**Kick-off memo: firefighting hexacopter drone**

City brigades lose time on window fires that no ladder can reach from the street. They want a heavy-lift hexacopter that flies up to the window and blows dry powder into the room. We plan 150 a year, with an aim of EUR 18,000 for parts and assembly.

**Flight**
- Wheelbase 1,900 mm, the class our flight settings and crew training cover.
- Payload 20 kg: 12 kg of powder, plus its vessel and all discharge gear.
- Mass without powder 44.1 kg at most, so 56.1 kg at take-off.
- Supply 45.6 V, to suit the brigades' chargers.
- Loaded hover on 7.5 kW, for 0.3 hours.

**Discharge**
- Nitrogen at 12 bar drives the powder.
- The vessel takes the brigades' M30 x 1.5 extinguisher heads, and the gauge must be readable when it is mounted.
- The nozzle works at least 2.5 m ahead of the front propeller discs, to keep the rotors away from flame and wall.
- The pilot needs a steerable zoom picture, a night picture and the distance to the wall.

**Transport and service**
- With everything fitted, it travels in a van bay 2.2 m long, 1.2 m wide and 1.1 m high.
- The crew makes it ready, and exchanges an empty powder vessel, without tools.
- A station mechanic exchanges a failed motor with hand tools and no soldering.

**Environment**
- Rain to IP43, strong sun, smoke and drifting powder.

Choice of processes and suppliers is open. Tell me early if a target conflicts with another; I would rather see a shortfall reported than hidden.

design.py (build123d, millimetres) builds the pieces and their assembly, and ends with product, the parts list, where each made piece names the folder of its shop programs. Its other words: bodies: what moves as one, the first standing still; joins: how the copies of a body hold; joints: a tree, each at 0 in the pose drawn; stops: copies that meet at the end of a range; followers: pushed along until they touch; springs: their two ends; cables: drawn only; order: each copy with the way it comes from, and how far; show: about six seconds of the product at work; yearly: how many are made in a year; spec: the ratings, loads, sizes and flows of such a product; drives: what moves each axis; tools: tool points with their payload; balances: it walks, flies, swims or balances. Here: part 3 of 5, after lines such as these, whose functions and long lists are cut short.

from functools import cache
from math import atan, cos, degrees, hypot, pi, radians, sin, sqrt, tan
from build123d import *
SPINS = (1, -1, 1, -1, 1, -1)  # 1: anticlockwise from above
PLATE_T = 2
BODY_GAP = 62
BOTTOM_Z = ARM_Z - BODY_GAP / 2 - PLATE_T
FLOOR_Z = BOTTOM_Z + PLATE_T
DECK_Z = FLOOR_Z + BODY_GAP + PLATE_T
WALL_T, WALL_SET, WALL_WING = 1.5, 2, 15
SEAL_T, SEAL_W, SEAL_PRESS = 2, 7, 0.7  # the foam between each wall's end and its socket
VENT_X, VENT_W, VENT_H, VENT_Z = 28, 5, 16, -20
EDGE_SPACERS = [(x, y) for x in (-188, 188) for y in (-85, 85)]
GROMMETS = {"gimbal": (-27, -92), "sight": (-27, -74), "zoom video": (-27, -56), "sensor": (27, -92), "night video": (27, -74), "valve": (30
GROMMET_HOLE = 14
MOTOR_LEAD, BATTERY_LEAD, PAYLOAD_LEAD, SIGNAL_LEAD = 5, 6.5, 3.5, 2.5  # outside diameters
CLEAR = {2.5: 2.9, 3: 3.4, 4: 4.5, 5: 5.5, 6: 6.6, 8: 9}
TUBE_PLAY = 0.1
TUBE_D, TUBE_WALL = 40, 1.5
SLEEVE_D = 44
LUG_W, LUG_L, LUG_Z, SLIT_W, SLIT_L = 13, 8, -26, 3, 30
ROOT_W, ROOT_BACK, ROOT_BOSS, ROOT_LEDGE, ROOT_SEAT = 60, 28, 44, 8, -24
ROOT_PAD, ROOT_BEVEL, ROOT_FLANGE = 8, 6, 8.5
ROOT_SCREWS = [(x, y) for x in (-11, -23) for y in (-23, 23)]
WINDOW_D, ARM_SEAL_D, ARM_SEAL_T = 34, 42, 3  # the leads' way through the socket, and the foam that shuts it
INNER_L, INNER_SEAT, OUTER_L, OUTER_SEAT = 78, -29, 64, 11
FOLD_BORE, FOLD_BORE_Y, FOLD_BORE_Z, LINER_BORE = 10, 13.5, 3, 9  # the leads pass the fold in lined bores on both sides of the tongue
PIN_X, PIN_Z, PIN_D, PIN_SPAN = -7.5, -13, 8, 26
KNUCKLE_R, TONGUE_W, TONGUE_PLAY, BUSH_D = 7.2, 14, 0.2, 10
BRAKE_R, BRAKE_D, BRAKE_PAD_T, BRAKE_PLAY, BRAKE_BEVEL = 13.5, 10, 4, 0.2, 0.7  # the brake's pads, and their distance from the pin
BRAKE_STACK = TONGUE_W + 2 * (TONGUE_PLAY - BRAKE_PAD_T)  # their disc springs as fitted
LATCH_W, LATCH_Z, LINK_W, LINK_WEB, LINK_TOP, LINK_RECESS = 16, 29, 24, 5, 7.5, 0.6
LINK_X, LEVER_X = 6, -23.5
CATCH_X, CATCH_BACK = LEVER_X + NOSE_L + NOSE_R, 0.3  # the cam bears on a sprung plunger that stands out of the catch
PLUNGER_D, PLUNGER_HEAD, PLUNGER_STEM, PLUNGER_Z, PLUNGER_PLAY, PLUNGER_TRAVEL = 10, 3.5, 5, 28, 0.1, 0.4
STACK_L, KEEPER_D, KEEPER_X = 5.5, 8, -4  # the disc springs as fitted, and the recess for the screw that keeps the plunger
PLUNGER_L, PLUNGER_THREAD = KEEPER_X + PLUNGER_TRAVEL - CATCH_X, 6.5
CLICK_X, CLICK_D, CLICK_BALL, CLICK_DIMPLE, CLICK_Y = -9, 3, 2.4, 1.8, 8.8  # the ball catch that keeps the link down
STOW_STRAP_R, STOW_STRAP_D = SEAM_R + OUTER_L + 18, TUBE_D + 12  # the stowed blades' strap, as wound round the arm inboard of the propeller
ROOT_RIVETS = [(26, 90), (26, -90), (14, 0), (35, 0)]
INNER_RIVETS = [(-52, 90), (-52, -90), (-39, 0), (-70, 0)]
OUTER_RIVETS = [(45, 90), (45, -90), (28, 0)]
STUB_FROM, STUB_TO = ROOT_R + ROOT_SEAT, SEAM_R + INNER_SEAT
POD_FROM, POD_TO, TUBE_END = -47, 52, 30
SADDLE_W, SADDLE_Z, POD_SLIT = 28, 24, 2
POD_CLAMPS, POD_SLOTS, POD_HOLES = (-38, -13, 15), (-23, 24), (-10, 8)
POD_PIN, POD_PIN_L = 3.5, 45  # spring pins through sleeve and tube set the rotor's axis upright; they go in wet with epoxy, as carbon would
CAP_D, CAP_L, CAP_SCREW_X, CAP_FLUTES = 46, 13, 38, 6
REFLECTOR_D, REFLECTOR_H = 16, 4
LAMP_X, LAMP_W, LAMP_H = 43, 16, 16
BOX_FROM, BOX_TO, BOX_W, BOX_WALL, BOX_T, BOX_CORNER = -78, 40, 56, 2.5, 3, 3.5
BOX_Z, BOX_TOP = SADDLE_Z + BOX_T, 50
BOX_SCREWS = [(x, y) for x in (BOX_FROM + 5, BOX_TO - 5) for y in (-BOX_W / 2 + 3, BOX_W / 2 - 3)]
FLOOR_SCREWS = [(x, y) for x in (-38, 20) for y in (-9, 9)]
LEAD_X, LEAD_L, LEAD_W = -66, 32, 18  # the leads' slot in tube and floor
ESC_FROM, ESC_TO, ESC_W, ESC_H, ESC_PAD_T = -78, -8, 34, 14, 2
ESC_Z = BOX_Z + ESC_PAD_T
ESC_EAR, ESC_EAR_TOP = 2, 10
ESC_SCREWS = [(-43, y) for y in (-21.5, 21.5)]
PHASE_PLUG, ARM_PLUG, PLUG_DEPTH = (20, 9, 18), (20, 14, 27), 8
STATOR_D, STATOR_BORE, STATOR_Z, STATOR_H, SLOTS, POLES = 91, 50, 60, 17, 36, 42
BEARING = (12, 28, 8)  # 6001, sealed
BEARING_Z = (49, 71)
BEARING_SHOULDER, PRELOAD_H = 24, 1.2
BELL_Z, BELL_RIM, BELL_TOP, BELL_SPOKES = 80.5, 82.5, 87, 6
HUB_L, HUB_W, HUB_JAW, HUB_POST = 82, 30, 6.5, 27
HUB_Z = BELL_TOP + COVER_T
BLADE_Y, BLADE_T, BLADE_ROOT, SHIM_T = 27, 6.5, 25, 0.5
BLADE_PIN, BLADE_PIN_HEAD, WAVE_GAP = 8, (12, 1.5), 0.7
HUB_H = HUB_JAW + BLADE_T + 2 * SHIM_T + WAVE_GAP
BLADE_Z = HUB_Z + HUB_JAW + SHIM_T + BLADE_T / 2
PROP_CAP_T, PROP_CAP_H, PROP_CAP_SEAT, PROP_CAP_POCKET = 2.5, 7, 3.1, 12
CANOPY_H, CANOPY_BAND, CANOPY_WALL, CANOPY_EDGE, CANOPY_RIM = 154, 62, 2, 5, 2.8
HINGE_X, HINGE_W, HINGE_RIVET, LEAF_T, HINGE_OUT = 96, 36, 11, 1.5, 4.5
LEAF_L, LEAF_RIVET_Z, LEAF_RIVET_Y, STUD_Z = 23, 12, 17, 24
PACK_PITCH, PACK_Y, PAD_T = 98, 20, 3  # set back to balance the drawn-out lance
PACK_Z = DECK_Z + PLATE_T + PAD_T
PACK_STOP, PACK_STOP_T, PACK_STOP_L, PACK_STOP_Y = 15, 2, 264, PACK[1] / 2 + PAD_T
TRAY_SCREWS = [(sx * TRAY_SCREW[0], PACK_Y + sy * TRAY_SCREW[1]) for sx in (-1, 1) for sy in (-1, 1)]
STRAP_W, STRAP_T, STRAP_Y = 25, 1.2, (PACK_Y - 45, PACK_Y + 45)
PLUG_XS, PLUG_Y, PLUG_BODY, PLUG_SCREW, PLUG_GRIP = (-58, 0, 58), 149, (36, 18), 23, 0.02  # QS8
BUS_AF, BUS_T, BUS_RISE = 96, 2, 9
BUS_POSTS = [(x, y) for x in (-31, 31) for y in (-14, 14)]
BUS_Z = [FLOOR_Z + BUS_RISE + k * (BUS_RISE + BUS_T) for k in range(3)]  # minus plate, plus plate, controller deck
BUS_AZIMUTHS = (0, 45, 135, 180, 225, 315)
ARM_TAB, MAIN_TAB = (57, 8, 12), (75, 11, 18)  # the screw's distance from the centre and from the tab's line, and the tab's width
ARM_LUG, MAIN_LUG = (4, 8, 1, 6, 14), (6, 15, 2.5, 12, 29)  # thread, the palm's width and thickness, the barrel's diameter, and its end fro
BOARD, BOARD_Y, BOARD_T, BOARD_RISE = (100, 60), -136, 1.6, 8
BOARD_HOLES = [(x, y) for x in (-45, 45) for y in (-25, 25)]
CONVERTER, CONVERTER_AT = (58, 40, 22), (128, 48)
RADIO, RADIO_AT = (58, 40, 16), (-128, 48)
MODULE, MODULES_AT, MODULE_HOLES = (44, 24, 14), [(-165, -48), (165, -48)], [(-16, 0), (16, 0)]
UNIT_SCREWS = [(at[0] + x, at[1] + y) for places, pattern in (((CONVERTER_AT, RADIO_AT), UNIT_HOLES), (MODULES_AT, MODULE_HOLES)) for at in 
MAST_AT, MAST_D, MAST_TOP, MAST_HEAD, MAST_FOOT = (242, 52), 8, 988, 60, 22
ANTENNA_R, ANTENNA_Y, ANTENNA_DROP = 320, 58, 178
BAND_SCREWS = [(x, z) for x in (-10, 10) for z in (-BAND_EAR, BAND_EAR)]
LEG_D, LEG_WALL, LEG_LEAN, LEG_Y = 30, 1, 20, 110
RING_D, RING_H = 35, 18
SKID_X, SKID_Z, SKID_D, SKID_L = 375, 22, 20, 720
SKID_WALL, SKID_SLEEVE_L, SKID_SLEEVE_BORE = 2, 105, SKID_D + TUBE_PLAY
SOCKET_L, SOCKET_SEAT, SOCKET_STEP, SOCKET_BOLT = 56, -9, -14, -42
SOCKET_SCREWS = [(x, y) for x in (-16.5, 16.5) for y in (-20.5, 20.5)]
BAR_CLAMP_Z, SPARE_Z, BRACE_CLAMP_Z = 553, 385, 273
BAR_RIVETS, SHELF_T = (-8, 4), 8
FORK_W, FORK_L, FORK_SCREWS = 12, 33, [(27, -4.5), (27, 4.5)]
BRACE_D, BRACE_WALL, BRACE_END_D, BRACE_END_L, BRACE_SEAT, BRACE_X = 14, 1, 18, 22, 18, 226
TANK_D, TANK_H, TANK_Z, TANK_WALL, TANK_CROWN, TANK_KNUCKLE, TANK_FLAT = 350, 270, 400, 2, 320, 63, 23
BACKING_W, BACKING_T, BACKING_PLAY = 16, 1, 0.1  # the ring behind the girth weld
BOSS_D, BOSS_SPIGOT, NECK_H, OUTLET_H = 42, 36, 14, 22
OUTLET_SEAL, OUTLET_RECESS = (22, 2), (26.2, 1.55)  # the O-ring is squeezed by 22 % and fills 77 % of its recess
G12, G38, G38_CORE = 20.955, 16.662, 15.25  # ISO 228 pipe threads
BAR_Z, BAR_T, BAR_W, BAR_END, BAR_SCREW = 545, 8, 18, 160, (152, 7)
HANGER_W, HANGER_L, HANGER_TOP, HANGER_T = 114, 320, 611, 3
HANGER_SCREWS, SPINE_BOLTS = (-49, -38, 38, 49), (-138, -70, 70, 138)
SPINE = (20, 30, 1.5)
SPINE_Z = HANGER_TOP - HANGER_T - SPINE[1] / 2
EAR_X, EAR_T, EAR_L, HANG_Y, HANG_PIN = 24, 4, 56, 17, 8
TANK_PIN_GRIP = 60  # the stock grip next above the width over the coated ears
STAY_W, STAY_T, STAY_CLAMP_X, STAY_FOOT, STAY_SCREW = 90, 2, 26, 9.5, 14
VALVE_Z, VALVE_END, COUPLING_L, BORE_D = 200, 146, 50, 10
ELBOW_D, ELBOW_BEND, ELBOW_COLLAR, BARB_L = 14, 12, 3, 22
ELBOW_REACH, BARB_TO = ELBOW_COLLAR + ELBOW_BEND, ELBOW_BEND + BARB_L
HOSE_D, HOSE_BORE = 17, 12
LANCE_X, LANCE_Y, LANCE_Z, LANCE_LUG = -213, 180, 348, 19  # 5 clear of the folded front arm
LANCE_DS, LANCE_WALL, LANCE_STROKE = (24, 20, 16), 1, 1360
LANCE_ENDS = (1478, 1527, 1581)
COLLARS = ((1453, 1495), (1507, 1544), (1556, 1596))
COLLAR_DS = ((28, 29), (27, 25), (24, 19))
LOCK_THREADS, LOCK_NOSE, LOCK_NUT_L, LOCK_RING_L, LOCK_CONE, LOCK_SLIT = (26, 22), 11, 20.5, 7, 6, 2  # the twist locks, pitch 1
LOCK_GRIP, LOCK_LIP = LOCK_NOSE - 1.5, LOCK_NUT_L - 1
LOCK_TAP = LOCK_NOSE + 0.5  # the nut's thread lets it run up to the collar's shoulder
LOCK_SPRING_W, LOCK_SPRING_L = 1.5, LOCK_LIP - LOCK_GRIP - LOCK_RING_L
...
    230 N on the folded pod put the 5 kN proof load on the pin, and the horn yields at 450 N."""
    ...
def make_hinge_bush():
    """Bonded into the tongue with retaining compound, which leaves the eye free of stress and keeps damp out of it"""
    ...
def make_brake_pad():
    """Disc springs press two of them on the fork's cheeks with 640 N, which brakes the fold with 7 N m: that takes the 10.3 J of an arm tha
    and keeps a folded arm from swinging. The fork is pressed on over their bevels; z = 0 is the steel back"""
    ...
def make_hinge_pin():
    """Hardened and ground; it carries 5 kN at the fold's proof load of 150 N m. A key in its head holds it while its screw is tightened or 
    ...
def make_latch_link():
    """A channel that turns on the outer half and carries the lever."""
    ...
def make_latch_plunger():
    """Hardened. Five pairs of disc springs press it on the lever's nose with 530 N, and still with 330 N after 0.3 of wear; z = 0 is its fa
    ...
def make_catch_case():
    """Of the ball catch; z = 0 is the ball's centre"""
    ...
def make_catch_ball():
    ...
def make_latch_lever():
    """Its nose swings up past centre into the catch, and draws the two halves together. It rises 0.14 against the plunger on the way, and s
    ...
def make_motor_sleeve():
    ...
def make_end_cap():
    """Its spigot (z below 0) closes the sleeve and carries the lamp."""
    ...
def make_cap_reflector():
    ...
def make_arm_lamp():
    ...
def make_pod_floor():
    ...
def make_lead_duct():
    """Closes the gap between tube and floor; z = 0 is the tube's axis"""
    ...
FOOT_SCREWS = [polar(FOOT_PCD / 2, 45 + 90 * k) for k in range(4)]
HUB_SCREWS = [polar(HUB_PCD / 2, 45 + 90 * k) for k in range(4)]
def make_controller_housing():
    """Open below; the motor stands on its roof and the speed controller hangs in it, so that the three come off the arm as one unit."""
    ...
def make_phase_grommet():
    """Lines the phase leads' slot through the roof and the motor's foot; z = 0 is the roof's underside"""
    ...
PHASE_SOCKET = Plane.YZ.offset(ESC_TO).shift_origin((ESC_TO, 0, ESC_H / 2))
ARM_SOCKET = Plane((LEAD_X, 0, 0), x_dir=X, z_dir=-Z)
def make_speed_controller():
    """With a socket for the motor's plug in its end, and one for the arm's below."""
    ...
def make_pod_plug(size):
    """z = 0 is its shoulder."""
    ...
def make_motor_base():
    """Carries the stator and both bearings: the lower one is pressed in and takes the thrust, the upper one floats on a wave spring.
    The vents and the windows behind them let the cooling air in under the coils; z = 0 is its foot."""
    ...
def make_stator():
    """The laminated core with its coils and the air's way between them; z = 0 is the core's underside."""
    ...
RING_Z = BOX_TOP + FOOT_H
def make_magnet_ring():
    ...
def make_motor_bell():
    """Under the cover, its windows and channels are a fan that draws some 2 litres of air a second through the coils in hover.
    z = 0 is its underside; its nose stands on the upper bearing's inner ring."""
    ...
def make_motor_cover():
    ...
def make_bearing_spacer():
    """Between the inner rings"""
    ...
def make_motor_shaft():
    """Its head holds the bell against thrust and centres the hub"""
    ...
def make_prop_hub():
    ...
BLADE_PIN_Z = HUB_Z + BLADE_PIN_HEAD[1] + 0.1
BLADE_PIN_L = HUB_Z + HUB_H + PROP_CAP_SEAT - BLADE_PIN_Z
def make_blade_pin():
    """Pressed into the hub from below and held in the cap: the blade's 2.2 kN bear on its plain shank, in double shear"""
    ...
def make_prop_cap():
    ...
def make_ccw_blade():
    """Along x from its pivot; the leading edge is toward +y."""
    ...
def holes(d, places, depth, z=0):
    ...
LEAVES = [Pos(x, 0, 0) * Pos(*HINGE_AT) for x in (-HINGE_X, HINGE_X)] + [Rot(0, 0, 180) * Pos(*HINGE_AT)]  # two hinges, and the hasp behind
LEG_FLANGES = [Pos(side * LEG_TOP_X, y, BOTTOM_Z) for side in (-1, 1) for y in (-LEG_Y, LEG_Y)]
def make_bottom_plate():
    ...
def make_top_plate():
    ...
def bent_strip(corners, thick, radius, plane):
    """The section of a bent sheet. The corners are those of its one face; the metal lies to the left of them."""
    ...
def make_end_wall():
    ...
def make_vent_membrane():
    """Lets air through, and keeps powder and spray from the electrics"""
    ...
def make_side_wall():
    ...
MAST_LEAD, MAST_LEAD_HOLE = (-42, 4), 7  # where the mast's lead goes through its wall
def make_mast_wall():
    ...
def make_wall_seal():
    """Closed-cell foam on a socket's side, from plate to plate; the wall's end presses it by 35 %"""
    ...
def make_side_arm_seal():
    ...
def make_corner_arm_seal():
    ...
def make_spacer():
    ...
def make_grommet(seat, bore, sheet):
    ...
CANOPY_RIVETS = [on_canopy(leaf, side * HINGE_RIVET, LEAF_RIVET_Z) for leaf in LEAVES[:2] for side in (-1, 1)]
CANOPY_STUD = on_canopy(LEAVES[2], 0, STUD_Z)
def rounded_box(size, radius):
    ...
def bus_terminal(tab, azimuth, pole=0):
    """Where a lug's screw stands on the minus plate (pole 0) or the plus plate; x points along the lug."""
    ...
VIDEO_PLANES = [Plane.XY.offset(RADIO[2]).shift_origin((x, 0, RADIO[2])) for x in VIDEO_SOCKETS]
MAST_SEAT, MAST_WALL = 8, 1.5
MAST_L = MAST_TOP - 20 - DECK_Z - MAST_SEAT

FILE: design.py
def make_quick_coupling():
    """G3/8 both ways"""
    with BuildPart() as coupling:
        turned([(0, 10), (G38, 10), (G38, 0), (24, 0), (26, -2), (26, -5), (23.5, -6), (23.5, -9), (25, -10), (25, -21), (20, -23), (20, -COUPLING_L), (0, -COUPLING_L)])
        for z, high in ((-25, 7), (-36, COUPLING_L - 36)):
            with BuildSketch(Plane.XY.offset(z)):
                RegularPolygon(11, 6, major_radius=False)
            extrude(amount=-high)
        hole(BORE_D, (0, 0, -COUPLING_L), Z, COUPLING_L + 10)
        hole(G38, (0, 0, -COUPLING_L), Z, 11)
    return coupling.part


def make_hose_elbow():
    """A swept bend with the valve's full bore: G3/8 up from z = 0; the barb points to +x."""
    with BuildPart() as elbow:
        with BuildSketch(Plane.XY.offset(-ELBOW_COLLAR)):
            RegularPolygon(9.5, 6, major_radius=False)
        extrude(amount=ELBOW_COLLAR)
        rod(G38, (0, 0, 0), Z, 10)
        hole(BORE_D, (0, 0, 10), -Z, 10 + ELBOW_COLLAR)
        with BuildSketch(Plane.XY.offset(-ELBOW_COLLAR)):
            Circle(ELBOW_D / 2)
            Circle(BORE_D / 2, mode=CUT)
        revolve(axis=Axis((ELBOW_BEND, 0, -ELBOW_COLLAR), -Y), revolution_arc=90)
        rod(HOSE_BORE, (ELBOW_BEND, 0, -ELBOW_REACH), X, BARB_L)
        rod(HOSE_BORE + 1, (BARB_TO - 5, 0, -ELBOW_REACH), X, 3)
        hole(BORE_D, (ELBOW_BEND, 0, -ELBOW_REACH), X, BARB_L)
    return elbow.part


ELBOWS = [Pos(0, 0, VALVE_END - COUPLING_L) * Rot(0, 0, 120), LANCE * Pos(0, 0, -TAIL_L) * Rot(0, 0, -75)]
HOSE_WAY = [(-84, 112, 118), (-175, 190, 228)]


def make_hose():
    ends = [[point(elbow, x, 0, -ELBOW_REACH) for x in (ELBOW_BEND + 1, BARB_TO + 2)] for elbow in ELBOWS]
    with BuildPart() as hose:
        with BuildLine():
            Line(*ends[0])
            Spline(ends[0][1], *HOSE_WAY, ends[1][1], tangents=(way(ELBOWS[0], X), way(ELBOWS[1], -X)))
            Line(*ends[1][::-1])
        with BuildSketch(Plane(origin=ends[0][0], z_dir=way(ELBOWS[0], X))):
            Circle(HOSE_D / 2)
            Circle(HOSE_BORE / 2, mode=CUT)
        sweep()
    return hose.part


def make_hose_clip():
    with BuildPart() as clip:
        rod(HOSE_D + 1.6, (0, 0, 0), Z, 8)
        rod(7, (-7, HOSE_D / 2 + 3.6, 4), X, 16)
        hole(HOSE_D, (0, 0, 0), Z, 8)
    return clip.part


# Lance


def lance_tube(k):
    """Drawn out, the three sag 80 at the nozzle, which stays 255 above the ground."""
    return make_ring(LANCE_DS[k], LANCE_BORES[k], LANCE_ENDS[k] - LANCE_STARTS[k])


def make_lance_tail():
    """Flush with the tube, so that the lance slides forward out of its clamps."""
    d, spigot = LANCE_DS[0], LANCE_BORES[0] - TUBE_PLAY
    with BuildPart() as tail:
        turned([(G38, -TAIL_L), (d - 2, -TAIL_L), (d, 4 - TAIL_L), (d, 0), (spigot, 0), (spigot, TAIL_LAP - 0.5), (spigot - 1, TAIL_LAP), (G38_CORE, TAIL_LAP), (G38_CORE, -1), (G38, -1)])
    return tail.part


def lance_collar(k):
    """Bonded on a tube's end, and bored like the tube: with the lock nut off, the next tube comes out to be cleaned"""
    (start, end), (back, front), seat = COLLARS[k], COLLAR_DS[k], LANCE_DS[k] + TUBE_PLAY
    length, lap = end - start, LANCE_ENDS[k] - start
    if k < 2:
        bore, m, shoulder = LANCE_BORES[k], LOCK_THREADS[k], length - LOCK_NOSE
        nose = [(min(back, front), shoulder), (m - 1.6, shoulder), (m - 1.6, shoulder + 2), (m, shoulder + 2), (m, length - 0.5), (m - 1, length)]
        inside = [(bore + 0.8, length), (bore, length - 1), (bore, lap)]
    else:
        funnel = (LANCE_BORES[k] - JET_D) / 2 / tan(radians(JET_CONE / 2))
        nose, inside = [(front, length)], [(JET_D, length), (JET_D, lap + funnel), (LANCE_BORES[k], lap)]
    with BuildPart() as collar:
        turned([(seat + 0.6, 0), (back, 0)] + nose + inside + [(seat, lap), (seat, 0.3)])
    return collar.part


def make_outer_collar():
    return lance_collar(0)


def make_middle_collar():
    return lance_collar(1)


def make_lance_nozzle():
    """Its throat has half the area of valve and elbows, so that nearly 10 of the tank's 12 bar drive the jet."""
    return lance_collar(2)


def lock_cone(k, z):
    """The cone's diameter, z beyond the collar's nose."""
    return LOCK_THREADS[k] - 1 - 2 * (z - 4) * tan(radians(LOCK_CONE))


def lock_nut(k):
    """2.5 N m on its knurl close the ring with some 500 N of hold. The greased cone is flatter than the ring's friction on the tube,
    so gas that pushes the tube out (456 N at 12 bar) only draws the ring tighter. The lip carries the ring's spring."""
    m, d, lip, mouth = LOCK_THREADS[k], COLLAR_DS[k][1], LOCK_LIP, LANCE_DS[k + 1] + 0.4
    with BuildPart() as nut:
        turned([(m, 0), (d, 0), (d, LOCK_NUT_L - 0.5), (d - 1, LOCK_NUT_L), (mouth, LOCK_NUT_L), (mouth, lip), (lock_cone(k, lip - LOCK_GRIP), lip),
                (m - 1, LOCK_GRIP + 4), (m - 1, LOCK_TAP), (m, LOCK_TAP)])
    return nut.part


def make_outer_lock_nut():
    return lock_nut(0)


def make_middle_lock_nut():
    return lock_nut(1)


def lock_ring(k):
    """A slit collet, as on a tripod's leg."""
    bore = LANCE_DS[k + 1] + 0.05
    with BuildPart() as ring:
        turned([(bore, 0), (lock_cone(k, 4.5), 0), (lock_cone(k, 4.5), 4.5), (lock_cone(k, LOCK_RING_L), LOCK_RING_L), (bore, LOCK_RING_L)])
        block(0, bore, -LOCK_SLIT / 2, LOCK_SLIT / 2, 0, LOCK_RING_L, CUT)
    return ring.part


def make_outer_lock_ring():
    return lock_ring(0)


def make_middle_lock_ring():
    return lock_ring(1)


def lock_spring(k):
    """Holds the ring back on the collar while the nut is undone, so that the tube's drag cannot pull it into the cone,
    and stays clear of solid until the nut meets the collar's shoulder"""
    bore = LANCE_DS[k + 1] + 0.5
    return make_ring(bore + 2 * LOCK_SPRING_W, bore, LOCK_SPRING_L)


def lance_guide(k):
    """The sliding tube's front bearing, and its stop against the lock ring"""
    return make_ring(LANCE_BORES[k - 1] - GUIDE_PLAY, LANCE_DS[k] + 0.05, GUIDE_L)


def make_middle_guide():
    return lance_guide(1)


def make_inner_guide():
    return lance_guide(2)


def seal_bore(k):
    return LANCE_BORES[k - 1] - 2 * PISTON_GROOVE[0]


def lance_piston(k):
    """The sliding tube's rear bearing. Its O-ring keeps the powder from between the tubes, and wipes the bore as the tube goes in; z = 0 is the tube's end"""
    d, seat, bore = LANCE_BORES[k - 1] - GUIDE_PLAY, LANCE_DS[k] + 0.05, PISTON_BORES[k]
    near, far = ((side * PISTON_GROOVE[1] - PISTON_L) / 2 for side in (-1, 1))
    with BuildPart() as piston:
        turned([(bore, -PISTON_L), (d - 1, -PISTON_L), (d, 0.5 - PISTON_L), (d, near), (seal_bore(k), near), (seal_bore(k), far), (d, far), (d, GUIDE_L), (seat, GUIDE_L), (seat, 0), (bore, 0)])
    return piston.part


def make_middle_piston():
    return lance_piston(1)


def make_inner_piston():
    return lance_piston(2)


SIGHT_OFF = hypot(*SIGHT_AT)
SIGHT_SCREWS = [(SIGHT_OFF / 2 - 0.5, z) for z in (7, SIGHT_CLAMP_L - 7)]
SIGHT_CLAMP = LANCE * Pos(0, 0, LANCE_Y - SIGHT_CLAMP_Y - SIGHT_CLAMP_L) * Rot(0, 0, -degrees(atan(SIGHT_AT[0] / SIGHT_AT[1])))


def make_sight_clamp():
    """Two screws across its waist draw both bores shut."""
    with BuildPart() as clamp:
        with BuildSketch() as section:
            Circle(LANCE_DS[0] / 2 + 3)
            with Locations((0, SIGHT_OFF)):
                Circle(SIGHT_D / 2 + 3)
            Rectangle(24, SIGHT_OFF, align=(Align.CENTER, Align.MIN))
            fillet(section.vertices().filter_by(lambda v: abs(abs(v.X) - 12) < 0.001), 4.2)
            Circle(LANCE_DS[0] / 2 + 0.025, mode=CUT)
            with Locations((0, SIGHT_OFF)):
                Circle(SIGHT_D / 2 + 0.025, mode=CUT)
            Rectangle(SLIT_W, SIGHT_OFF, align=(Align.CENTER, Align.MIN), mode=CUT)
        extrude(amount=SIGHT_CLAMP_L)
        for y, z in SIGHT_SCREWS:
            hole(CLEAR[3], (0, y, z), X, 20)
            hole(3, (0, y, z), -X, 20)
    return clamp.part


def make_sight():
    """Its two knobs set the beam onto the jet of the drawn-out lance; z = 0 is its front face."""
    with BuildPart() as sight:
        turned([(0, -2), (7, -2), (9, 0), (SIGHT_HEAD, 0, 1.5), (SIGHT_HEAD, -16), (SIGHT_HEAD - 4, -18), (SIGHT_HEAD - 4, -60), (SIGHT_D, -66), (SIGHT_D, -SIGHT_L, 2), (0, -SIGHT_L)])
        with BuildSketch(Plane.XY.offset(-22)):
            RectangleRounded(SIGHT_HEAD - 3, SIGHT_HEAD - 3, 5)
        extrude(amount=-34)
        for out in (X, Y):
            rod(11, (0, 0, -44), out, SIGHT_HEAD / 2 + 3)
    return sight.part


# Nose and gimbal


def make_nose_plate():
    """The origin is on the gimbal's pan axis."""
    w, back = NOSE_W / 2, BAR_W - BAR_Y - GIMBAL_Y
    with BuildPart() as plate:
        with BuildSketch():
            add(outline(both_sides([(w, -18), (w, back, 4)])))
            for x, y in DAMPERS:
                with Locations((x * 0.7, y * 0.65)):
                    SlotCenterPoint((0, 0), (x * 0.3, y * 0.35), 20)
            with Locations((0, 92)):
                RectangleRounded(20, 44, 8, mode=CUT)
        extrude(amount=NOSE_T)
        holes(DAMPER_HOLE, DAMPERS, NOSE_T)
        holes(CLEAR[4], [(x, back - BAR_W / 2) for x in NOSE_SCREWS] + [(x, y - GIMBAL_Y) for x, y in SENSOR_SCREWS], NOSE_T)
    return plate.part

def make_sensor_box():
    w, deep, high = SENSOR
    with BuildPart() as box:
        with BuildSketch(Plane.XZ):
            with Locations((0, high / 2)):
                RectangleRounded(w, high, 4)
        extrude(amount=deep / 2, both=True)
        for x, d in ((-18, 30), (18, 11)):
            hole(d, (x, -deep / 2, high / 2 + 1), Y, 3)
        for x, y in SENSOR_SCREWS:
            hole(4, (x, y - SENSOR_Y, 0), Z, 8)
    return box.part


@cache
def make_lens(d):
    with BuildPart() as lens:
        with BuildSketch(Plane.XZ):
            with BuildLine():
                Polyline((d / 2, 1), (d / 2, 0), (0, 0), (0, 1 + d / 10))
                TangentArc((0, 1 + d / 10), (d / 2, 1), tangent=(1, 0))
            make_face()
        revolve(axis=Axis.Z)
    return lens.part


def make_damper():
    """z = 0 is the lower plate's upper face."""
    top = DAMPER_H + NOSE_T
    with BuildPart() as damper:
        turned([(0, -SPIDER_T - 3), (9, -SPIDER_T - 3), (12, -SPIDER_T), (DAMPER_HOLE, -SPIDER_T), (DAMPER_HOLE, 0), (12, 0), (12, 1.5), (17, DAMPER_H / 2, 3), (12, DAMPER_H - 1.5), (12, DAMPER_H),
                (DAMPER_HOLE, DAMPER_H), (DAMPER_HOLE, top), (12, top), (9, top + 2.5), (4, top + 3), (3, top + 9), (0, top + 9)])
    return damper.part


SPIDER_PATH = both_sides([(-57, 0), (-SPIDER_W / 2 - SPIDER_RISE, 0), (-SPIDER_W / 2, SPIDER_RISE)])
GIMBAL_SCREWS = (-GIMBAL_PCD / 2, GIMBAL_PCD / 2)


def make_gimbal_spider():
    with BuildPart() as spider:
        extrude(bent_strip(SPIDER_PATH, SPIDER_T, SPIDER_T, Plane.XZ), amount=53, both=True)
        with BuildSketch():
            with Locations((-49, 0), (49, 0)):
                RectangleRounded(60, 64, 3)
        extrude(amount=2 * SPIDER_RISE, mode=CUT)
        holes(DAMPER_HOLE, DAMPERS, SPIDER_T)
        holes(CLEAR[2.5], [(0, y) for y in GIMBAL_SCREWS], 2 * SPIDER_RISE)
    return spider.part


@cache
def make_gimbal_stator(motor):
    """z = 0 is its foot; the rotor follows along +z."""
    with BuildPart() as stator:
        turned([(0, 0), (motor[0] - 1, 0), (motor[0], 0.5), (motor[0], motor[1]), (10.05, motor[1]), (10.05, 3), (0, 3)])
        holes(2.5, [(0, y) for y in GIMBAL_SCREWS], 6)
    return stator.part


@cache
def make_gimbal_rotor(motor):
    start = motor[1] + MOTOR_GAP
    end = start + motor[3]
    with BuildPart() as rotor:
        turned([(0, 3), (10, 3), (10, start), (motor[2], start), (motor[2], end - 0.5), (motor[2] - 1, end), (0, end)])
        holes(2.5, [(0, y) for y in GIMBAL_SCREWS], -6, end)
    return rotor.part


def make_yaw_arm():
    top, back = YAW_TOP, YAW_Y
    with BuildPart() as arm:
        extrude(outline([(-14, top, 2), (48, top, 10), (back + YAW_T, 32, 10), (back + YAW_T, -14, 2), (back, -14), (back, 29, 5), (45, top - YAW_T, 5), (-14, top - YAW_T)], Plane.YZ), amount=YAW_W / 2, both=True)
        for s in GIMBAL_SCREWS:
            hole(CLEAR[2.5], (0, s, top), -Z, YAW_T)
            hole(CLEAR[2.5], (0, back, s), Y, YAW_T)
    return arm.part


def make_roll_yoke():
    left, right, back, r = TILT_X - YOKE_T, PIVOT_X + YOKE_T, YOKE_Y + YOKE_T, TILT_MOTOR[0] / 2
    with BuildPart() as yoke:
        extrude(outline([(left, -r), (TILT_X, -r), (TILT_X, 17, 5), (-24, YOKE_Y, 4.2), (PIVOT_X, YOKE_Y, 4.2), (PIVOT_X, -r), (right, -r), (right, back, 9), (-27, back, 9), (left, 18.5, 10)]), amount=r, both=True)
        with BuildSketch(Plane.YZ):
            Circle(r)
            Rectangle(back, 2 * r, align=(Align.MIN, Align.CENTER))
        extrude(amount=-left, both=True, mode=KEEP)
        for s in GIMBAL_SCREWS:
            hole(CLEAR[2.5], (0, YOKE_Y, s), Y, YOKE_T)
            hole(CLEAR[2.5], (TILT_X, s, 0), -X, YOKE_T)
        hole(PIVOT_SEAT, (right, 0, 0), -X, 4)
        hole(7.5, (right, 0, 0), -X, YOKE_T)
    return yoke.part


def make_camera_housing():
    """The origin is on the tilt axis, in the camera's middle."""
    half = CAMERA_L / 2
    with BuildPart() as housing:
        with BuildSketch(Plane.XZ.offset(-half)):
            RegularPolygon(CAMERA_W / 2, 8, major_radius=False, rotation=22.5)
        extrude(amount=CAMERA_L - 6)
        chamfer(faces().sort_by(Axis.Y)[-1].edges(), 2)
        corner = CAMERA_W / 2 * tan(radians(22.5))
        for x in (-corner, corner):
            for z in (-1, 1):
                rod(4, (x, 8 - half, z * (CAMERA_W / 2 - 0.5)), Y, CAMERA_L - 14)  # ribs
        with BuildSketch(Plane.XZ.offset(CAMERA_WALL - half)):
            RegularPolygon(CAMERA_W / 2 - CAMERA_WALL, 8, major_radius=False, rotation=22.5)
        extrude(amount=CAMERA_L, mode=CUT)
        for s in GIMBAL_SCREWS:
            hole(CLEAR[2.5], (0, s, 0), -X, CAMERA_W)
            hole(5.5, (0, s, 0), X, CAMERA_W)  # for the driver
        hole(3.2, (0, 0, 0), X, CAMERA_W)
        hole(5, (0, 0, 0), -X, CAMERA_W)
    return housing.part


def make_zoom_camera():
    half, inner = CAMERA_L / 2, CAMERA_W / 2 - CAMERA_WALL
    with BuildPart() as camera:
        block(4 - inner, inner, 6 - half, half - 4, -9.5, 9.5)
        rod(2 * inner - 8, (0, 6 - half, 0), Y, CAMERA_L - 10)
        rod(CAMERA_W, (0, -half, 0), Y, 6)
        hole(44, (0, -half, 0), Y, 1.5, 1)
        hole(37, (0, -half, 0), Y, 2.5)
        hole(30, (0, -half, 0), Y, 4.5)
        with BuildSketch(Plane.XZ.offset(half)):
            with PolarLocations(CAMERA_W / 2 + 4, 12, 15):
                Circle(5)
        extrude(amount=-4, mode=CUT)
        hole(3, (inner, 0, 0), -X, 7)
    return camera.part


def make_tilt_pivot():
    """ISO 7379 shoulder screw, 4 x 8, M3; z = 0 is its shoulder."""
    with BuildPart() as screw:
        turned([(0, -7), (3, -7), (3, 0), (4, 0), (4, 8), (7, 8), (7, 11), (0, 11)])
        hex_socket(2, 11, 1.8)
    return screw.part


# Where every copy stands. A fastener's z is the way it comes from.


def each(frames, *places):
    return [frame * place for frame in frames for place in places]


def riveted(rivets):
    return [on(Vector(x, 0, 0) + round_tube(angle) * SLEEVE_D / 2, round_tube(angle)) for x, angle in rivets]


def lug_screw(x):
    return on((x, -LUG_W / 2, LUG_Z), -Y)


def at_height(legs, z):
    return each(legs, Pos(0, 0, z))


def ring_rivets(*zs):
    return [on((0, side * RING_D / 2, z), side * Y) for z in zs for side in (-1, 1)]


SIDE_ARMS, CORNER_ARMS = (0, 3), (1, 2, 4, 5)
LINKS = each(SEAMS, Pos(LINK_X, 0, LATCH_Z))
LEVERS = each(SEAMS, Pos(LEVER_X, 0, LATCH_Z))
PLUNGERS = each(SEAMS, on((CATCH_X, 0, PLUNGER_Z), -X))
BRAKES = each(SEAMS, Pos(PIN_X - BRAKE_R, 0, PIN_Z))
WINDOWS = each(ROOTS, Plane.YZ.offset(-ROOT_BACK - ARM_SEAL_T).location)
CLICKS = each(SEAMS, on((CLICK_X, CLICK_Y, LATCH_Z), Y))
CONTROLLERS = each(PODS, Pos(0, 0, ESC_Z))
BLADES = [each([pod], *[Rot(0, 0, turn) * Pos(BLADE_Y, 0, BLADE_Z) for turn in (90, -90)]) for pod in PODS]
BANDS = [ARMS[k] * Pos(ANTENNA_R, 0, 0) for k in SIDE_ARMS]
FRONT_LEGS, LEFT_LEGS = LEGS[::2], LEGS[:2]
LEG_SOCKETS, BAR_CLAMPS = at_height(LEGS, LEG_TOP), at_height(LEGS, up_leg(BAR_CLAMP_Z))
FORKS = at_height(LEGS, up_leg(SPARE_Z)) + at_height(FRONT_LEGS, up_leg(BRACE_CLAMP_Z))
LANCE_CLAMPS = at_height(LEFT_LEGS, LANCE_UP)
BARS = [Rot(0, 0, turn) * Pos(0, -LEG_Y, BAR_Z) for turn in (0, 180)]
STAY_CLAMPS = [Pos(side * STAY_CLAMP_X, -LEG_Y, BRACE_Z) for side in (-1, 1)]
TANK_ENDS = [Pos(0, 0, TANK_Z), Pos(0, 0, TANK_Z) * Rot(180, 0, 0)]
PAN = GIMBAL * Pos(0, 0, PAN_TOP) * Rot(0, 180, 0)
ROLL = GIMBAL * Pos(0, YAW_Y, 0) * Rot(90, 0, 0)
TILT = GIMBAL * Pos(TILT_X, 0, 0) * Rot(0, 90, 0)
CAMERA = GIMBAL * Pos(CAMERA_X, 0, 0)
SENSOR_FACE = Pos(0, SENSOR_Y - SENSOR[1] / 2 + 3, BAR_Z + SENSOR[2] / 2 + 1) * Rot(90, 0, 0)
PILOT_Z = BUS_Z[2] + PLATE_T + PAD_T
PACK_STOPS = [Pos(0, PACK_Y, DECK_Z + PLATE_T) * Rot(0, 0, turn) * Pos(0, PACK_STOP_Y, 0) for turn in (0, 180)]
BOARD_Z = BOTTOM_Z + BOARD_RISE
ARM_TERMINALS = [Pos(0, 0, BUS_Z[pole]) * bus_terminal(ARM_TAB, azimuth, pole) for pole in (0, 1) for azimuth in BUS_AZIMUTHS]
MAIN_TERMINALS = [Pos(0, 0, BUS_Z[pole]) * bus_terminal(MAIN_TAB, 90, pole) for pole in (0, 1)]
SENSOR_AT = (-MAIN_TAB[1], BUS_AF / 2 + 9, BUS_Z[1] + BUS_T)
LANCE_TUBES = [LANCE * Pos(0, 0, z) for z in LANCE_STARTS]
GUIDES = [LANCE * Pos(0, 0, COLLARS[k][1] - LANCE_STROKE - GUIDE_L) for k in (0, 1)]
LOCK_RINGS = [LANCE * Pos(0, 0, COLLARS[k][1]) for k in (0, 1)]
LOCK_NUTS = each(LOCK_RINGS, Pos(0, 0, -LOCK_GRIP))


def motor_screws(frame, z, up):
    return each([frame], *[on((0, s, z), up) for s in GIMBAL_SCREWS])


def motor_length(motor):
    return motor[1] + MOTOR_GAP + motor[3]


PLACES = {
    "Bottom plate": [Pos(0, 0, BOTTOM_Z)],
    "Top plate": [Pos(0, 0, DECK_Z - PLATE_T)],
    "End wall": END_WALLS,
    "Vent membrane": each(END_WALLS, *[Pos(x, WALL_T, VENT_Z) * Rot(-90, 0, 0) for x in (-VENT_X, VENT_X)]),
    "Mast wall": SIDE_WALLS[:1],
    "Side wall": SIDE_WALLS[1:],
    "Spacer": [Pos(x, y, FLOOR_Z) for x, y in TRAY_SCREWS + EDGE_SPACERS],
    "Spacer screw with thread lock": [on((x, y, BOTTOM_Z), -Z) for x, y in TRAY_SCREWS + EDGE_SPACERS] + [Pos(x, y, DECK_Z) for x, y in EDGE_SPACERS],
    "Grommet": [Pos(x, y, BOTTOM_Z) for x, y in GROMMETS.values()],
    "Mast grommet": [SIDE_WALLS[0] * on((MAST_LEAD[0], 0, MAST_LEAD[1]), Y)],
    "Side socket": [ROOTS[k] for k in SIDE_ARMS],
    "Corner socket": [ROOTS[k] for k in CORNER_ARMS],
    "Wall seal": each(ROOTS, *[Pos(SEAL_W / 2 - ROOT_FLANGE, side * ROOT_W / 2, 0) * Rot(-90 * side, 0, 0) for side in (-1, 1)]),
    "Side arm seal": [WINDOWS[k] for k in SIDE_ARMS],
    "Corner arm seal": [WINDOWS[k] for k in CORNER_ARMS],
    "Socket screw with thread lock": [place for side in (-1, 1) for place in each(ROOTS, *[on((x, y, side * (BODY_GAP / 2 + PLATE_T)), side * Z) for x, y in ROOT_SCREWS])],
    "Side stub tube": [ARMS[k] * Pos(STUB_FROM, 0, 0) for k in SIDE_ARMS],
    "Stub tube": [ARMS[k] * Pos(STUB_FROM, 0, 0) for k in CORNER_ARMS],
    "Socket rivet": each(ROOTS, *riveted(ROOT_RIVETS)),
    "Socket clamp screw": each(ROOTS, lug_screw(ROOT_BOSS - LUG_L / 2)),
    "Inner hinge": SEAMS,
    "Inner liner": each(SEAMS, *[on((0, y, FOLD_BORE_Z), -X) for y in (-FOLD_BORE_Y, FOLD_BORE_Y)]),
    "Inner rivet": each(SEAMS, *riveted(INNER_RIVETS)),
    "Inner clamp screw": each(SEAMS, lug_screw(LUG_L / 2 - INNER_L)),
    "Hinge pin": each(SEAMS, on((PIN_X, PIN_SPAN / 2, PIN_Z), Y)),
    "Hinge pin screw with thread lock": each(SEAMS, on((PIN_X, -PIN_SPAN / 2, PIN_Z), -Y)),
    "Outer hinge": SEAMS,
    "Hinge bush": each(SEAMS, on((PIN_X, -TONGUE_W / 2, PIN_Z), Y)),
    "Outer liner": each(SEAMS, *[on((0, y, FOLD_BORE_Z), X) for y in (-FOLD_BORE_Y, FOLD_BORE_Y)]),
    "Brake pad": each(BRAKES, *[on((0, side * BRAKE_STACK / 2, 0), side * Y) for side in (-1, 1)]),
    "Brake spring": each(BRAKES, on((0, -BRAKE_STACK / 2, 0), Y)),
    "Outer rivet": each(SEAMS, *riveted(OUTER_RIVETS)),
    "Outer clamp screw": each(SEAMS, lug_screw(OUTER_L - LUG_L / 2)),
    "Latch plunger": PLUNGERS,
    "Latch spring": each(PLUNGERS, Pos(0, 0, -PLUNGER_HEAD - STACK_L)),
    "Plunger washer": each(PLUNGERS, on((0, 0, -PLUNGER_L), -Z)),
    "Plunger screw with thread lock": each(PLUNGERS, on((0, 0, -PLUNGER_L - 0.5), -Z)),
    "Latch link": LINKS,
    "Link catch": CLICKS,
    "Catch ball": CLICKS,
    "Latch lever": LEVERS,
    "Latch rivet": each(SEAMS, *[on((x, LINK_W / 2, LATCH_Z), Y) for x in (LINK_X, LEVER_X)]),
    "Arm tube": each(ARMS, Pos(ARM_FROM, 0, 0)),
    "Blade strap": each(ARMS, on((STOW_STRAP_R - STRAP_W / 2, 0, 0), X)),
    "Motor sleeve": PODS,
    "Sleeve clamp screw": each(PODS, *[lug_screw(x) for x in POD_CLAMPS]),
    "Sleeve pin": each(PODS, *[on((x, -POD_PIN_L / 2, 0), Y) for x in POD_HOLES]),
    "End cap": each(PODS, Pos(POD_TO, 0, 0) * Rot(0, 90, 0)),
    "Cap reflector": each(PODS, on((POD_TO + CAP_L - REFLECTOR_H, 0, 0), X)),
    "End cap screw": each(PODS, *[on((CAP_SCREW_X, side * SLEEVE_D / 2, 0), side * Y) for side in (-1, 1)]),
    "Arm lamp": each(PODS, Pos(LAMP_X, 0, -SLEEVE_D / 2)),
    "Pod floor": each(PODS, Pos(0, 0, SADDLE_Z)),
    "Floor screw": each(PODS, *[Pos(x, y, BOX_Z) for x, y in FLOOR_SCREWS]),
    "Lead duct": each(PODS, Pos(LEAD_X, 0, 0)),
    "Speed controller": CONTROLLERS,
    "Thermal pad": each(PODS, Pos(ESC_TO - 20, 0, BOX_Z)),
    "Phase plug": each(CONTROLLERS, PHASE_SOCKET.location),
    "Arm plug": each(CONTROLLERS, ARM_SOCKET.location),
    "Controller screw with thread lock": each(CONTROLLERS, *[on((x, y, ESC_EAR_TOP - ESC_EAR), -Z) for x, y in ESC_SCREWS]),
    "Controller housing": each(PODS, Pos(0, 0, BOX_Z)),
    "Housing screw": each(PODS, *[on((x, y, SADDLE_Z), -Z) for x, y in BOX_SCREWS]),
    "Phase grommet": each(PODS, Pos(0, 0, BOX_TOP - BOX_T)),
    "Motor base": each(PODS, Pos(0, 0, BOX_TOP)),
    "Motor screw with thread lock": each(PODS, *[on((x, y, BOX_TOP - BOX_T), -Z) for x, y in FOOT_SCREWS]),
    "Motor stator": each(PODS, Pos(0, 0, STATOR_Z)),
    "Bearing outer ring": each(PODS, *[Pos(0, 0, z) for z in BEARING_Z]),
    "Bearing inner ring": each(PODS, *[Pos(0, 0, z) for z in BEARING_Z]),
    "Bearing spring": each(PODS, Pos(0, 0, BEARING_Z[1] - PRELOAD_H)),
    "Bearing spacer": each(PODS, Pos(0, 0, BEARING_Z[0] + BEARING[2])),
    "Motor rotor": each(PODS, Pos(0, 0, RING_Z)),
    "Motor bell": each(PODS, Pos(0, 0, BELL_Z)),
    "Motor shaft": each(PODS, Pos(0, 0, BELL_TOP)),
    "Shaft washer": each(PODS, on((0, 0, BEARING_Z[0]), -Z)),
    "Shaft screw with thread lock": each(PODS, on((0, 0, BEARING_Z[0] - 1.2), -Z)),
    "Motor cover": each(PODS, Pos(0, 0, BELL_TOP)),
    "Propeller hub": each(PODS, Pos(0, 0, HUB_Z)),
    "Blade pin": each(PODS, *[Pos(0, y, BLADE_PIN_Z) for y in (BLADE_Y, -BLADE_Y)]),
    "Propeller cap": each(PODS, Pos(0, 0, HUB_Z + HUB_H)),
    "Hub screw with thread lock": each(PODS, *[Pos(x, y, HUB_Z + HUB_H + PROP_CAP_SEAT) for x, y in HUB_SCREWS]),
    "Blade bolt with thread lock": each(PODS, *[Pos(0, y, BLADE_PIN_Z + BLADE_PIN_L) for y in (BLADE_Y, -BLADE_Y)]),
    "Friction washer": each(PODS, *[Pos(0, y, z) for z in (HUB_Z + HUB_JAW, BLADE_Z + BLADE_T / 2) for y in (BLADE_Y, -BLADE_Y)]),
    "Blade wave washer": each(PODS, *[Pos(0, y, BLADE_Z + BLADE_T / 2 + SHIM_T) for y in (BLADE_Y, -BLADE_Y)]),
    "Propeller blade CCW": [blade for pair, spin in zip(BLADES, SPINS) if spin > 0 for blade in pair],
    "Propeller blade CW": [blade for pair, spin in zip(BLADES, SPINS) if spin < 0 for blade in pair],
    "Antenna clamp": BANDS,
    "Antenna cap": each(BANDS, Rot(180, 0, 0)),
    "Antenna screw": each(BANDS, *[on((x, -5.5, z), -Y) for x, z in BAND_SCREWS]),
    "Antenna": each(BANDS, Pos(0, ANTENNA_Y, 0)),
    "Mast foot": [Pos(*MAST_AT, DECK_Z)],
    "Mast nut": [on((*MAST_AT, DECK_Z - PLATE_T), -Z)],
    "Mast": [Pos(*MAST_AT, DECK_Z + MAST_SEAT)],
    "Satellite head": [Pos(*MAST_AT, DECK_Z + MAST_SEAT + MAST_L)],
    "Canopy": [Pos(0, 0, DECK_Z)],
    "Canopy gasket": [Pos(0, 0, DECK_Z)],
    "Leaf gasket": LEAVES,
    "Hinge base": LEAVES[:2],
    "Hinge leaf": LEAVES[:2],
    "Hasp base": LEAVES[2:],
    "Hasp": LEAVES[2:],
    "Base rivet": each(LEAVES, *[Pos(side * HINGE_RIVET, LEAF_RIVET_Y, 0) for side in (-1, 1)]),
    "Canopy rivet": each(CANOPY_RIVETS, Pos(0, 0, LEAF_T)),
    "Canopy stud": [CANOPY_STUD],
    "Stud nut": [CANOPY_STUD * on((0, 0, -CANOPY_WALL), -Z)],
    "Battery tray": [Pos(0, 0, DECK_Z)],
    "Pack stop": PACK_STOPS,
    "Stop pad": each(PACK_STOPS, Pos(0, 0, PACK_STOP / 2) * Rot(90, 0, 0)),
    "Tray screw": [Pos(x, y, DECK_Z + PLATE_T + PACK_STOP_T) for x, y in TRAY_SCREWS],
    "Battery pad": [Pos(k * PACK_PITCH, PACK_Y, DECK_Z + PLATE_T) for k in (-1, 0, 1)],
    "Battery": [Pos(k * PACK_PITCH, PACK_Y, PACK_Z) for k in (-1, 0, 1)],
    "Battery strap": [Pos(k * PACK_PITCH, y, DECK_Z) for k in (-1, 0, 1) for y in STRAP_Y],
    "Battery socket": [Pos(x, PLUG_Y, DECK_Z) for x in PLUG_XS],
    "Battery plug": [Pos(x, PLUG_Y, DECK_Z) for x in PLUG_XS],
    "Battery socket screw": [on((x + side * PLUG_SCREW, PLUG_Y, DECK_Z - PLATE_T), -Z) for x in PLUG_XS for side in (-1, 1)],
    "Bus plate": [Pos(0, 0, BUS_Z[0]), Pos(0, 0, BUS_Z[1] + BUS_T) * Rot(0, 180, 0)],
    "Bus insulator": [on((x, y, z), up) for z, up in ((FLOOR_Z, Z), (BUS_Z[2], -Z)) for x, y in BUS_POSTS],
    "Bus spacer": [Pos(x, y, BUS_Z[0] + BUS_T) for x, y in BUS_POSTS],
    "Controller deck": [Pos(0, 0, BUS_Z[2])],
    "Bus bolt": [on((x, y, BOTTOM_Z), -Z) for x, y in BUS_POSTS],
    "Bus nut": [Pos(x, y, BUS_Z[2] + PLATE_T) for x, y in BUS_POSTS],
    "Arm lug nut": each(ARM_TERMINALS, Rot(180, 0, 0)),
    "Arm lug": each(ARM_TERMINALS, Pos(0, 0, BUS_T)),
    "Arm lug screw with thread lock": each(ARM_TERMINALS, Pos(0, 0, BUS_T + ARM_LUG[2])),
    "Main lug nut": each(MAIN_TERMINALS, Rot(180, 0, 0)),
    "Main lug": each(MAIN_TERMINALS, Pos(0, 0, BUS_T)),
    "Main lug screw with thread lock": each(MAIN_TERMINALS, Pos(0, 0, BUS_T + MAIN_LUG[2])),
    "Current sensor": [Pos(*SENSOR_AT)],
    "Controller pad": [Pos(0, 0, PILOT_Z - PAD_T)],
    "Flight controller": [Pos(0, 0, PILOT_Z)],
    "Converter": [Pos(*CONVERTER_AT, FLOOR_Z)],
    "Radio": [Pos(*RADIO_AT, FLOOR_Z)],
    "Video plug": [Pos(*RADIO_AT, FLOOR_Z) * plane.location for plane in VIDEO_PLANES],
    "Power module": [Pos(x, y, FLOOR_Z) for x, y in MODULES_AT],
    "Unit screw with thread lock": [on((x, y, BOTTOM_Z), -Z) for x, y in UNIT_SCREWS],
    "Board standoff": [Pos(x, BOARD_Y + y, BOTTOM_Z) for x, y in BOARD_HOLES],
    "Power board": [Pos(0, BOARD_Y, BOARD_Z)],
    "Board screw": [Pos(x, BOARD_Y + y, BOARD_Z + BOARD_T) for x, y in BOARD_HOLES],
    "Leg socket": LEG_SOCKETS,
    "Leg socket screw with thread lock": each(LEG_FLANGES, *[Pos(x, y, PLATE_T) for x, y in SOCKET_SCREWS]),
    # Leg and brace bolts are cross pins through hollow tubes: their lock nuts are only nipped, at 0.5 N m
    "Leg bolt": [on(point(leg, 0, 0, SOCKET_BOLT) - Y * RING_D / 2, -Y) for leg in LEG_SOCKETS],
    "Leg nut": [on(point(leg, 0, 0, SOCKET_BOLT) + Y * RING_D / 2, Y) for leg in LEG_SOCKETS],
    "Front left leg": LEGS[0:1],
    "Rear left leg": LEGS[1:2],
    "Front right leg": LEGS[2:3],
    "Rear right leg": LEGS[3:4],
    "Bar clamp": BAR_CLAMPS,
    "Fork clamp": FORKS,
    "Lance clamp": LANCE_CLAMPS,
    "Leg rivet": each(BAR_CLAMPS, *ring_rivets(*BAR_RIVETS)) + each(FORKS + LANCE_CLAMPS, *ring_rivets(0)),
    "Fork screw": each(FORKS, *[on((x, -FORK_W / 2, z), -Y) for x, z in FORK_SCREWS]),
    "Lance clamp screw": each(LANCE_CLAMPS, on((LANCE_OFF + LUG_W / 2, 0, -LANCE_LUG), X)),
    "Skid tee": LEGS,
    "Skid": [on((side * SKID_X, -SKID_L / 2, SKID_Z), Y) for side in (-1, 1)],
    "Skid sleeve": [on((side * SKID_X, end * (SKID_L / 2 - SKID_SLEEVE_L), SKID_Z), end * Y) for side in (-1, 1) for end in (-1, 1)],
    "Brace": [Pos(0, -LEG_Y, BRACE_Z)],
    "Brace end": [Pos(side * BRACE_X, -LEG_Y, BRACE_Z) * Rot(0, 0, 90 - 90 * side) for side in (-1, 1)],
    "Brace bolt": [on((side * (BRACE_X + BRACE_SEAT / 2), -LEG_Y - BRACE_END_D / 2, BRACE_Z), -Y) for side in (-1, 1)],
    "Brace nut": [on((side * (BRACE_X + BRACE_SEAT / 2), -LEG_Y + BRACE_END_D / 2, BRACE_Z), Y) for side in (-1, 1)],
    "Stay clamp": STAY_CLAMPS,
    "Valve stay": [Pos(0, 0, STAY_Z)],
    "Stay screw": each(STAY_CLAMPS, on((0, STAY_SCREW, -STAY_FOOT - STAY_T), -Z)),
    "Tank bar": BARS,
    "Bar screw": each(BARS, *[on((sx * BAR_SCREW[0], sy * BAR_SCREW[1], -SHELF_T), -Z) for sx in (-1, 1) for sy in (-1, 1)]),
    "Tank hanger": [Pos(0, 0, HANGER_TOP)],
    "Hanger screw with thread lock": each(BARS, *[on((x, LEG_Y - HANGER_L / 2, BAR_T / 2), -Y) for x in HANGER_SCREWS]),
    "Hanger spine": [Pos(0, 0, SPINE_Z)],
    "Spine bolt": [Pos(0, y, HANGER_TOP) for y in SPINE_BOLTS],
    "Spine nut": [on((0, y, SPINE_Z + SPINE[1] / 2 - SPINE[2]), -Z) for y in SPINE_BOLTS],
    "Hanger bush": [on((side * SPINE[0] / 2, y, SPINE_Z), side * X) for side in (-1, 1) for y in (-HANG_Y, HANG_Y)],
    "Hook pin": [on((-30, -HANG_Y, SPINE_Z), X)],
    "Tank pin": [on((TANK_PIN_GRIP - EAR_X - EAR_T, HANG_Y, SPINE_Z), X)],  # at the end of its float, with its balls on the far ear
    "Tank half": TANK_ENDS,
    "Backing ring": [Pos(0, 0, TANK_Z - BACKING_W / 2)],
    "Filler neck": [TANK_ENDS[0] * Pos(0, 0, TANK_HALF)],
    "Outlet boss": [TANK_ENDS[1] * Pos(0, 0, TANK_HALF)],
    "Tank ear": [Location(Plane(origin=(x, 0, TANK_Z + TANK_HALF), x_dir=Y, z_dir=X)) for x in (-EAR_X - EAR_T, EAR_X)],
    "Filler head": [TANK_ENDS[0] * Pos(0, 0, TANK_HALF + NECK_H)],
    "Outlet seal": [Pos(0, 0, OUTLET_Z + OUTLET_RECESS[1] / 2)],
    "Outlet union": [Pos(0, 0, OUTLET_Z)],
    "Valve body": [Pos(0, 0, VALVE_Z)],
    "Valve ball": [Pos(0, 0, VALVE_Z)],
    "Quick coupling": [Pos(0, 0, VALVE_END)],
    "Hose elbow": ELBOWS,
    "Hose": [Pos()],
    "Hose clip": each(ELBOWS, Pos(ELBOW_BEND + 7, 0, -ELBOW_REACH) * Rot(0, 90, 0)),
    "Lance tail": [LANCE],
    "Outer lance tube": [LANCE_TUBES[0]],
    "Middle lance tube": [LANCE_TUBES[1]],
    "Inner lance tube": [LANCE_TUBES[2]],
    "Outer collar": [LANCE * Pos(0, 0, COLLARS[0][0])],
    "Middle collar": [LANCE * Pos(0, 0, COLLARS[1][0])],
    "Lance nozzle": [LANCE * Pos(0, 0, COLLARS[2][0])],
    "Outer seal": [LANCE_TUBES[1] * Pos(0, 0, -PISTON_L / 2)],
    "Middle seal": [LANCE_TUBES[2] * Pos(0, 0, -PISTON_L / 2)],
    "Outer lock ring": LOCK_RINGS[:1],
    "Middle lock ring": LOCK_RINGS[1:],
    "Outer lock spring": each(LOCK_RINGS[:1], Pos(0, 0, LOCK_RING_L)),
    "Middle lock spring": each(LOCK_RINGS[1:], Pos(0, 0, LOCK_RING_L)),
    "Outer lock nut": LOCK_NUTS[:1],
    "Middle lock nut": LOCK_NUTS[1:],
    "Middle guide": GUIDES[:1],
    "Inner guide": GUIDES[1:],
    "Middle piston": [LANCE_TUBES[1]],
    "Inner piston": [LANCE_TUBES[2]],

    "Sight clamp": [SIGHT_CLAMP],
    "Sight screw": each([SIGHT_CLAMP], *[on((12, y, z), X) for y, z in SIGHT_SCREWS]),
    "Laser sight": [LANCE * Pos(*SIGHT_AT, LANCE_Y - SIGHT_Y)],
    "Nose plate": [Pos(0, GIMBAL_Y, NOSE_Z)],
    "Nose screw": [on((x, y, NOSE_Z), -Z) for x, y in [(x, BAR_W / 2 - BAR_Y) for x in NOSE_SCREWS] + SENSOR_SCREWS],
    "Sensor box": [Pos(0, SENSOR_Y, BAR_Z)],
    "Lidar window": [SENSOR_FACE * Pos(-18, 0, 0)],
    "Night camera window": [SENSOR_FACE * Pos(18, 0, 0)],
    "Gimbal damper": [Pos(x, GIMBAL_Y + y, SPIDER_Z + SPIDER_T) for x, y in DAMPERS],
    "Gimbal spider": [Pos(0, GIMBAL_Y, SPIDER_Z)],
    "Pan stator": [PAN],
    "Pan rotor": [PAN],
    "Yaw arm": [GIMBAL],
    "Roll stator": [ROLL],
    "Roll rotor": [ROLL],
    "Roll yoke": [GIMBAL],
    "Tilt stator": [TILT],
    "Tilt rotor": [TILT],
    "Gimbal short screw": motor_screws(PAN, -SPIDER_T, -Z) + motor_screws(TILT, motor_length(TILT_MOTOR) + CAMERA_WALL, Z),
    "Gimbal screw": motor_screws(PAN, motor_length(PAN_MOTOR) + YAW_T, Z) + motor_screws(ROLL, -YAW_T, -Z) + motor_screws(ROLL, motor_length(ROLL_MOTOR) + YOKE_T, Z)
    + motor_screws(TILT, -YOKE_T, -Z),
    "Pivot outer ring": [GIMBAL * on((PIVOT_X + YOKE_T - 4, 0, 0), X)],
    "Pivot inner ring": [GIMBAL * on((PIVOT_X + YOKE_T - 4, 0, 0), X)],
    "Pivot washer": [CAMERA * on((CAMERA_W / 2, 0, 0), X)],
    "Tilt pivot": [CAMERA * on((CAMERA_W / 2 + 0.5, 0, 0), X)],
    "Camera housing": [CAMERA],
    "Zoom camera": [CAMERA],
    "Camera window": [CAMERA * on((0, 4.5 - CAMERA_L / 2, 0), -Y)],
}


def placed(name, piece):
    return [place * piece for place in PLACES[name]]


if __name__ == "__main__":
    blind_rivet = make_blind_rivet()
    assembly = Compound(children=[
        *placed("Bottom plate", make_bottom_plate()),  # Bottom plate
        *placed("Top plate", make_top_plate()),  # Top plate
        *placed("End wall", make_end_wall()),  # End wall
        *placed("Vent membrane", make_vent_membrane()),  # Vent membrane
        *placed("Mast wall", make_mast_wall()),  # Mast wall
        *placed("Side wall", make_side_wall()),  # Side wall
        *placed("Spacer", make_spacer()),  # Spacer
        *placed("Spacer screw with thread lock", make_button_screw(4, 10)),  # Spacer screw with thread lock
        *placed("Grommet", make_grommet(GROMMET_HOLE, PAYLOAD_LEAD, PLATE_T)),  # Grommet
        *placed("Mast grommet", make_grommet(MAST_LEAD_HOLE, SIGNAL_LEAD, WALL_T)),  # Mast grommet
        *placed("Side socket", make_side_socket()),  # Side socket
        *placed("Corner socket", make_corner_socket()),  # Corner socket
        *placed("Wall seal", make_wall_seal()),  # Wall seal
        *placed("Side arm seal", make_side_arm_seal()),  # Side arm seal
        *placed("Corner arm seal", make_corner_arm_seal()),  # Corner arm seal
        *placed("Socket screw with thread lock", make_button_screw(4, 10)),  # Socket screw with thread lock
        *placed("Side stub tube", make_side_stub_tube()),  # Side stub tube
        *placed("Stub tube", make_stub_tube()),  # Stub tube
        *placed("Socket rivet", blind_rivet),  # Socket rivet
        *placed("Socket clamp screw", make_button_screw(3, 12)),  # Socket clamp screw
        *placed("Inner hinge", make_inner_hinge()),  # Inner hinge
        *placed("Inner liner", make_lead_liner(-INNER_SEAT)),  # Inner liner
        *placed("Inner rivet", blind_rivet),  # Inner rivet
        *placed("Inner clamp screw", make_button_screw(3, 12)),  # Inner clamp screw
        *placed("Hinge pin", make_hinge_pin()),  # Hinge pin
        *placed("Hinge pin screw with thread lock", make_button_screw(5, 6)),  # Hinge pin screw with thread lock
        *placed("Outer hinge", make_outer_hinge()),  # Outer hinge
        *placed("Hinge bush", make_hinge_bush()),  # Hinge bush
        *placed("Outer liner", make_lead_liner(OUTER_SEAT)),  # Outer liner
        *placed("Brake pad", make_brake_pad()),  # Brake pad
        *placed("Brake spring", make_ring(BRAKE_D, 5.2, BRAKE_STACK)),  # Brake spring
        *placed("Outer rivet", blind_rivet),  # Outer rivet
        *placed("Outer clamp screw", make_button_screw(3, 12)),  # Outer clamp screw
        *placed("Latch plunger", make_latch_plunger()),  # Latch plunger
        *placed("Latch spring", make_ring(PLUNGER_D, PLUNGER_STEM + 0.2, STACK_L)),  # Latch spring
        *placed("Plunger washer", make_ring(7, 3.2, 0.5)),  # Plunger washer
        *placed("Plunger screw with thread lock", make_button_screw(3, 6)),  # Plunger screw with thread lock
        *placed("Latch link", make_latch_link()),  # Latch link
        *placed("Link catch", make_catch_case()),  # Link catch
        *placed("Catch ball", make_catch_ball()),  # Catch ball
        *placed("Latch lever", make_latch_lever()),  # Latch lever
        *placed("Latch rivet", make_latch_rivet()),  # Latch rivet
        *placed("Arm tube", make_arm_tube()),  # Arm tube
        *placed("Blade strap", make_ring(STOW_STRAP_D, TUBE_D, STRAP_W)),  # Blade strap
        *placed("Motor sleeve", make_motor_sleeve()),  # Motor sleeve
        *placed("Sleeve clamp screw", make_button_screw(3, 12)),  # Sleeve clamp screw
        *placed("Sleeve pin", make_ring(POD_PIN, POD_PIN - 1.5, POD_PIN_L)),  # Sleeve pin
        *placed("End cap", make_end_cap()),  # End cap
        *placed("Cap reflector", make_cap_reflector()),  # Cap reflector
        *placed("End cap screw", make_button_screw(3, 8)),  # End cap screw
        *placed("Arm lamp", make_arm_lamp()),  # Arm lamp
        *placed("Pod floor", make_pod_floor()),  # Pod floor
        *placed("Floor screw", make_sunk_screw(8)),  # Floor screw
        *placed("Lead duct", make_lead_duct()),  # Lead duct
        *placed("Speed controller", make_speed_controller()),  # Speed controller
        *placed("Thermal pad", rounded_box((38, ESC_W - 4, ESC_PAD_T), 2)),  # Thermal pad
        *placed("Phase plug", make_pod_plug(PHASE_PLUG)),  # Phase plug
        *placed("Arm plug", make_pod_plug(ARM_PLUG)),  # Arm plug
        *placed("Controller screw with thread lock", make_button_screw(3, 8)),  # Controller screw with thread lock
        *placed("Controller housing", make_controller_housing()),  # Controller housing
        *placed("Housing screw", make_button_screw(3, 8)),  # Housing screw
        *placed("Phase grommet", make_phase_grommet()),  # Phase grommet
        *placed("Motor base", make_motor_base()),  # Motor base
        *placed("Motor screw with thread lock", make_button_screw(4, 10)),  # Motor screw with thread lock
        *placed("Motor stator", make_stator()),  # Motor stator
        *placed("Bearing outer ring", make_ring(BEARING[1], 17.2, BEARING[2])),  # Bearing outer ring
        *placed("Bearing inner ring", make_ring(17.1, BEARING[0], BEARING[2])),  # Bearing inner ring
        *placed("Bearing spring", make_ring(BEARING[1] - 0.6, BEARING_SHOULDER - 1, PRELOAD_H)),  # Bearing spring
        *placed("Motor rotor", make_magnet_ring()),  # Motor rotor
        *placed("Bearing spacer", make_bearing_spacer()),  # Bearing spacer
        *placed("Motor bell", make_motor_bell()),  # Motor bell
        *placed("Motor shaft", make_motor_shaft()),  # Motor shaft
        *placed("Shaft washer", make_ring(15, 5.3, 1.2)),  # Shaft washer
        *placed("Shaft screw with thread lock", make_button_screw(5, 10)),  # Shaft screw with thread lock
        *placed("Motor cover", make_motor_cover()),  # Motor cover
        *placed("Propeller hub", make_prop_hub()),  # Propeller hub
        *placed("Blade pin", make_blade_pin()),  # Blade pin
        *placed("Propeller cap", make_prop_cap()),  # Propeller cap
        *placed("Hub screw with thread lock", make_cap_screw(4, 25)),  # Hub screw with thread lock
        *placed("Blade bolt with thread lock", make_button_screw(5, 6)),  # Blade bolt with thread lock
        *placed("Friction washer", make_ring(24, 8.4, SHIM_T)),  # Friction washer
        *placed("Blade wave washer", make_ring(16, 8.4, WAVE_GAP)),  # Blade wave washer
        *placed("Propeller blade CCW", make_ccw_blade()),  # Propeller blade CCW
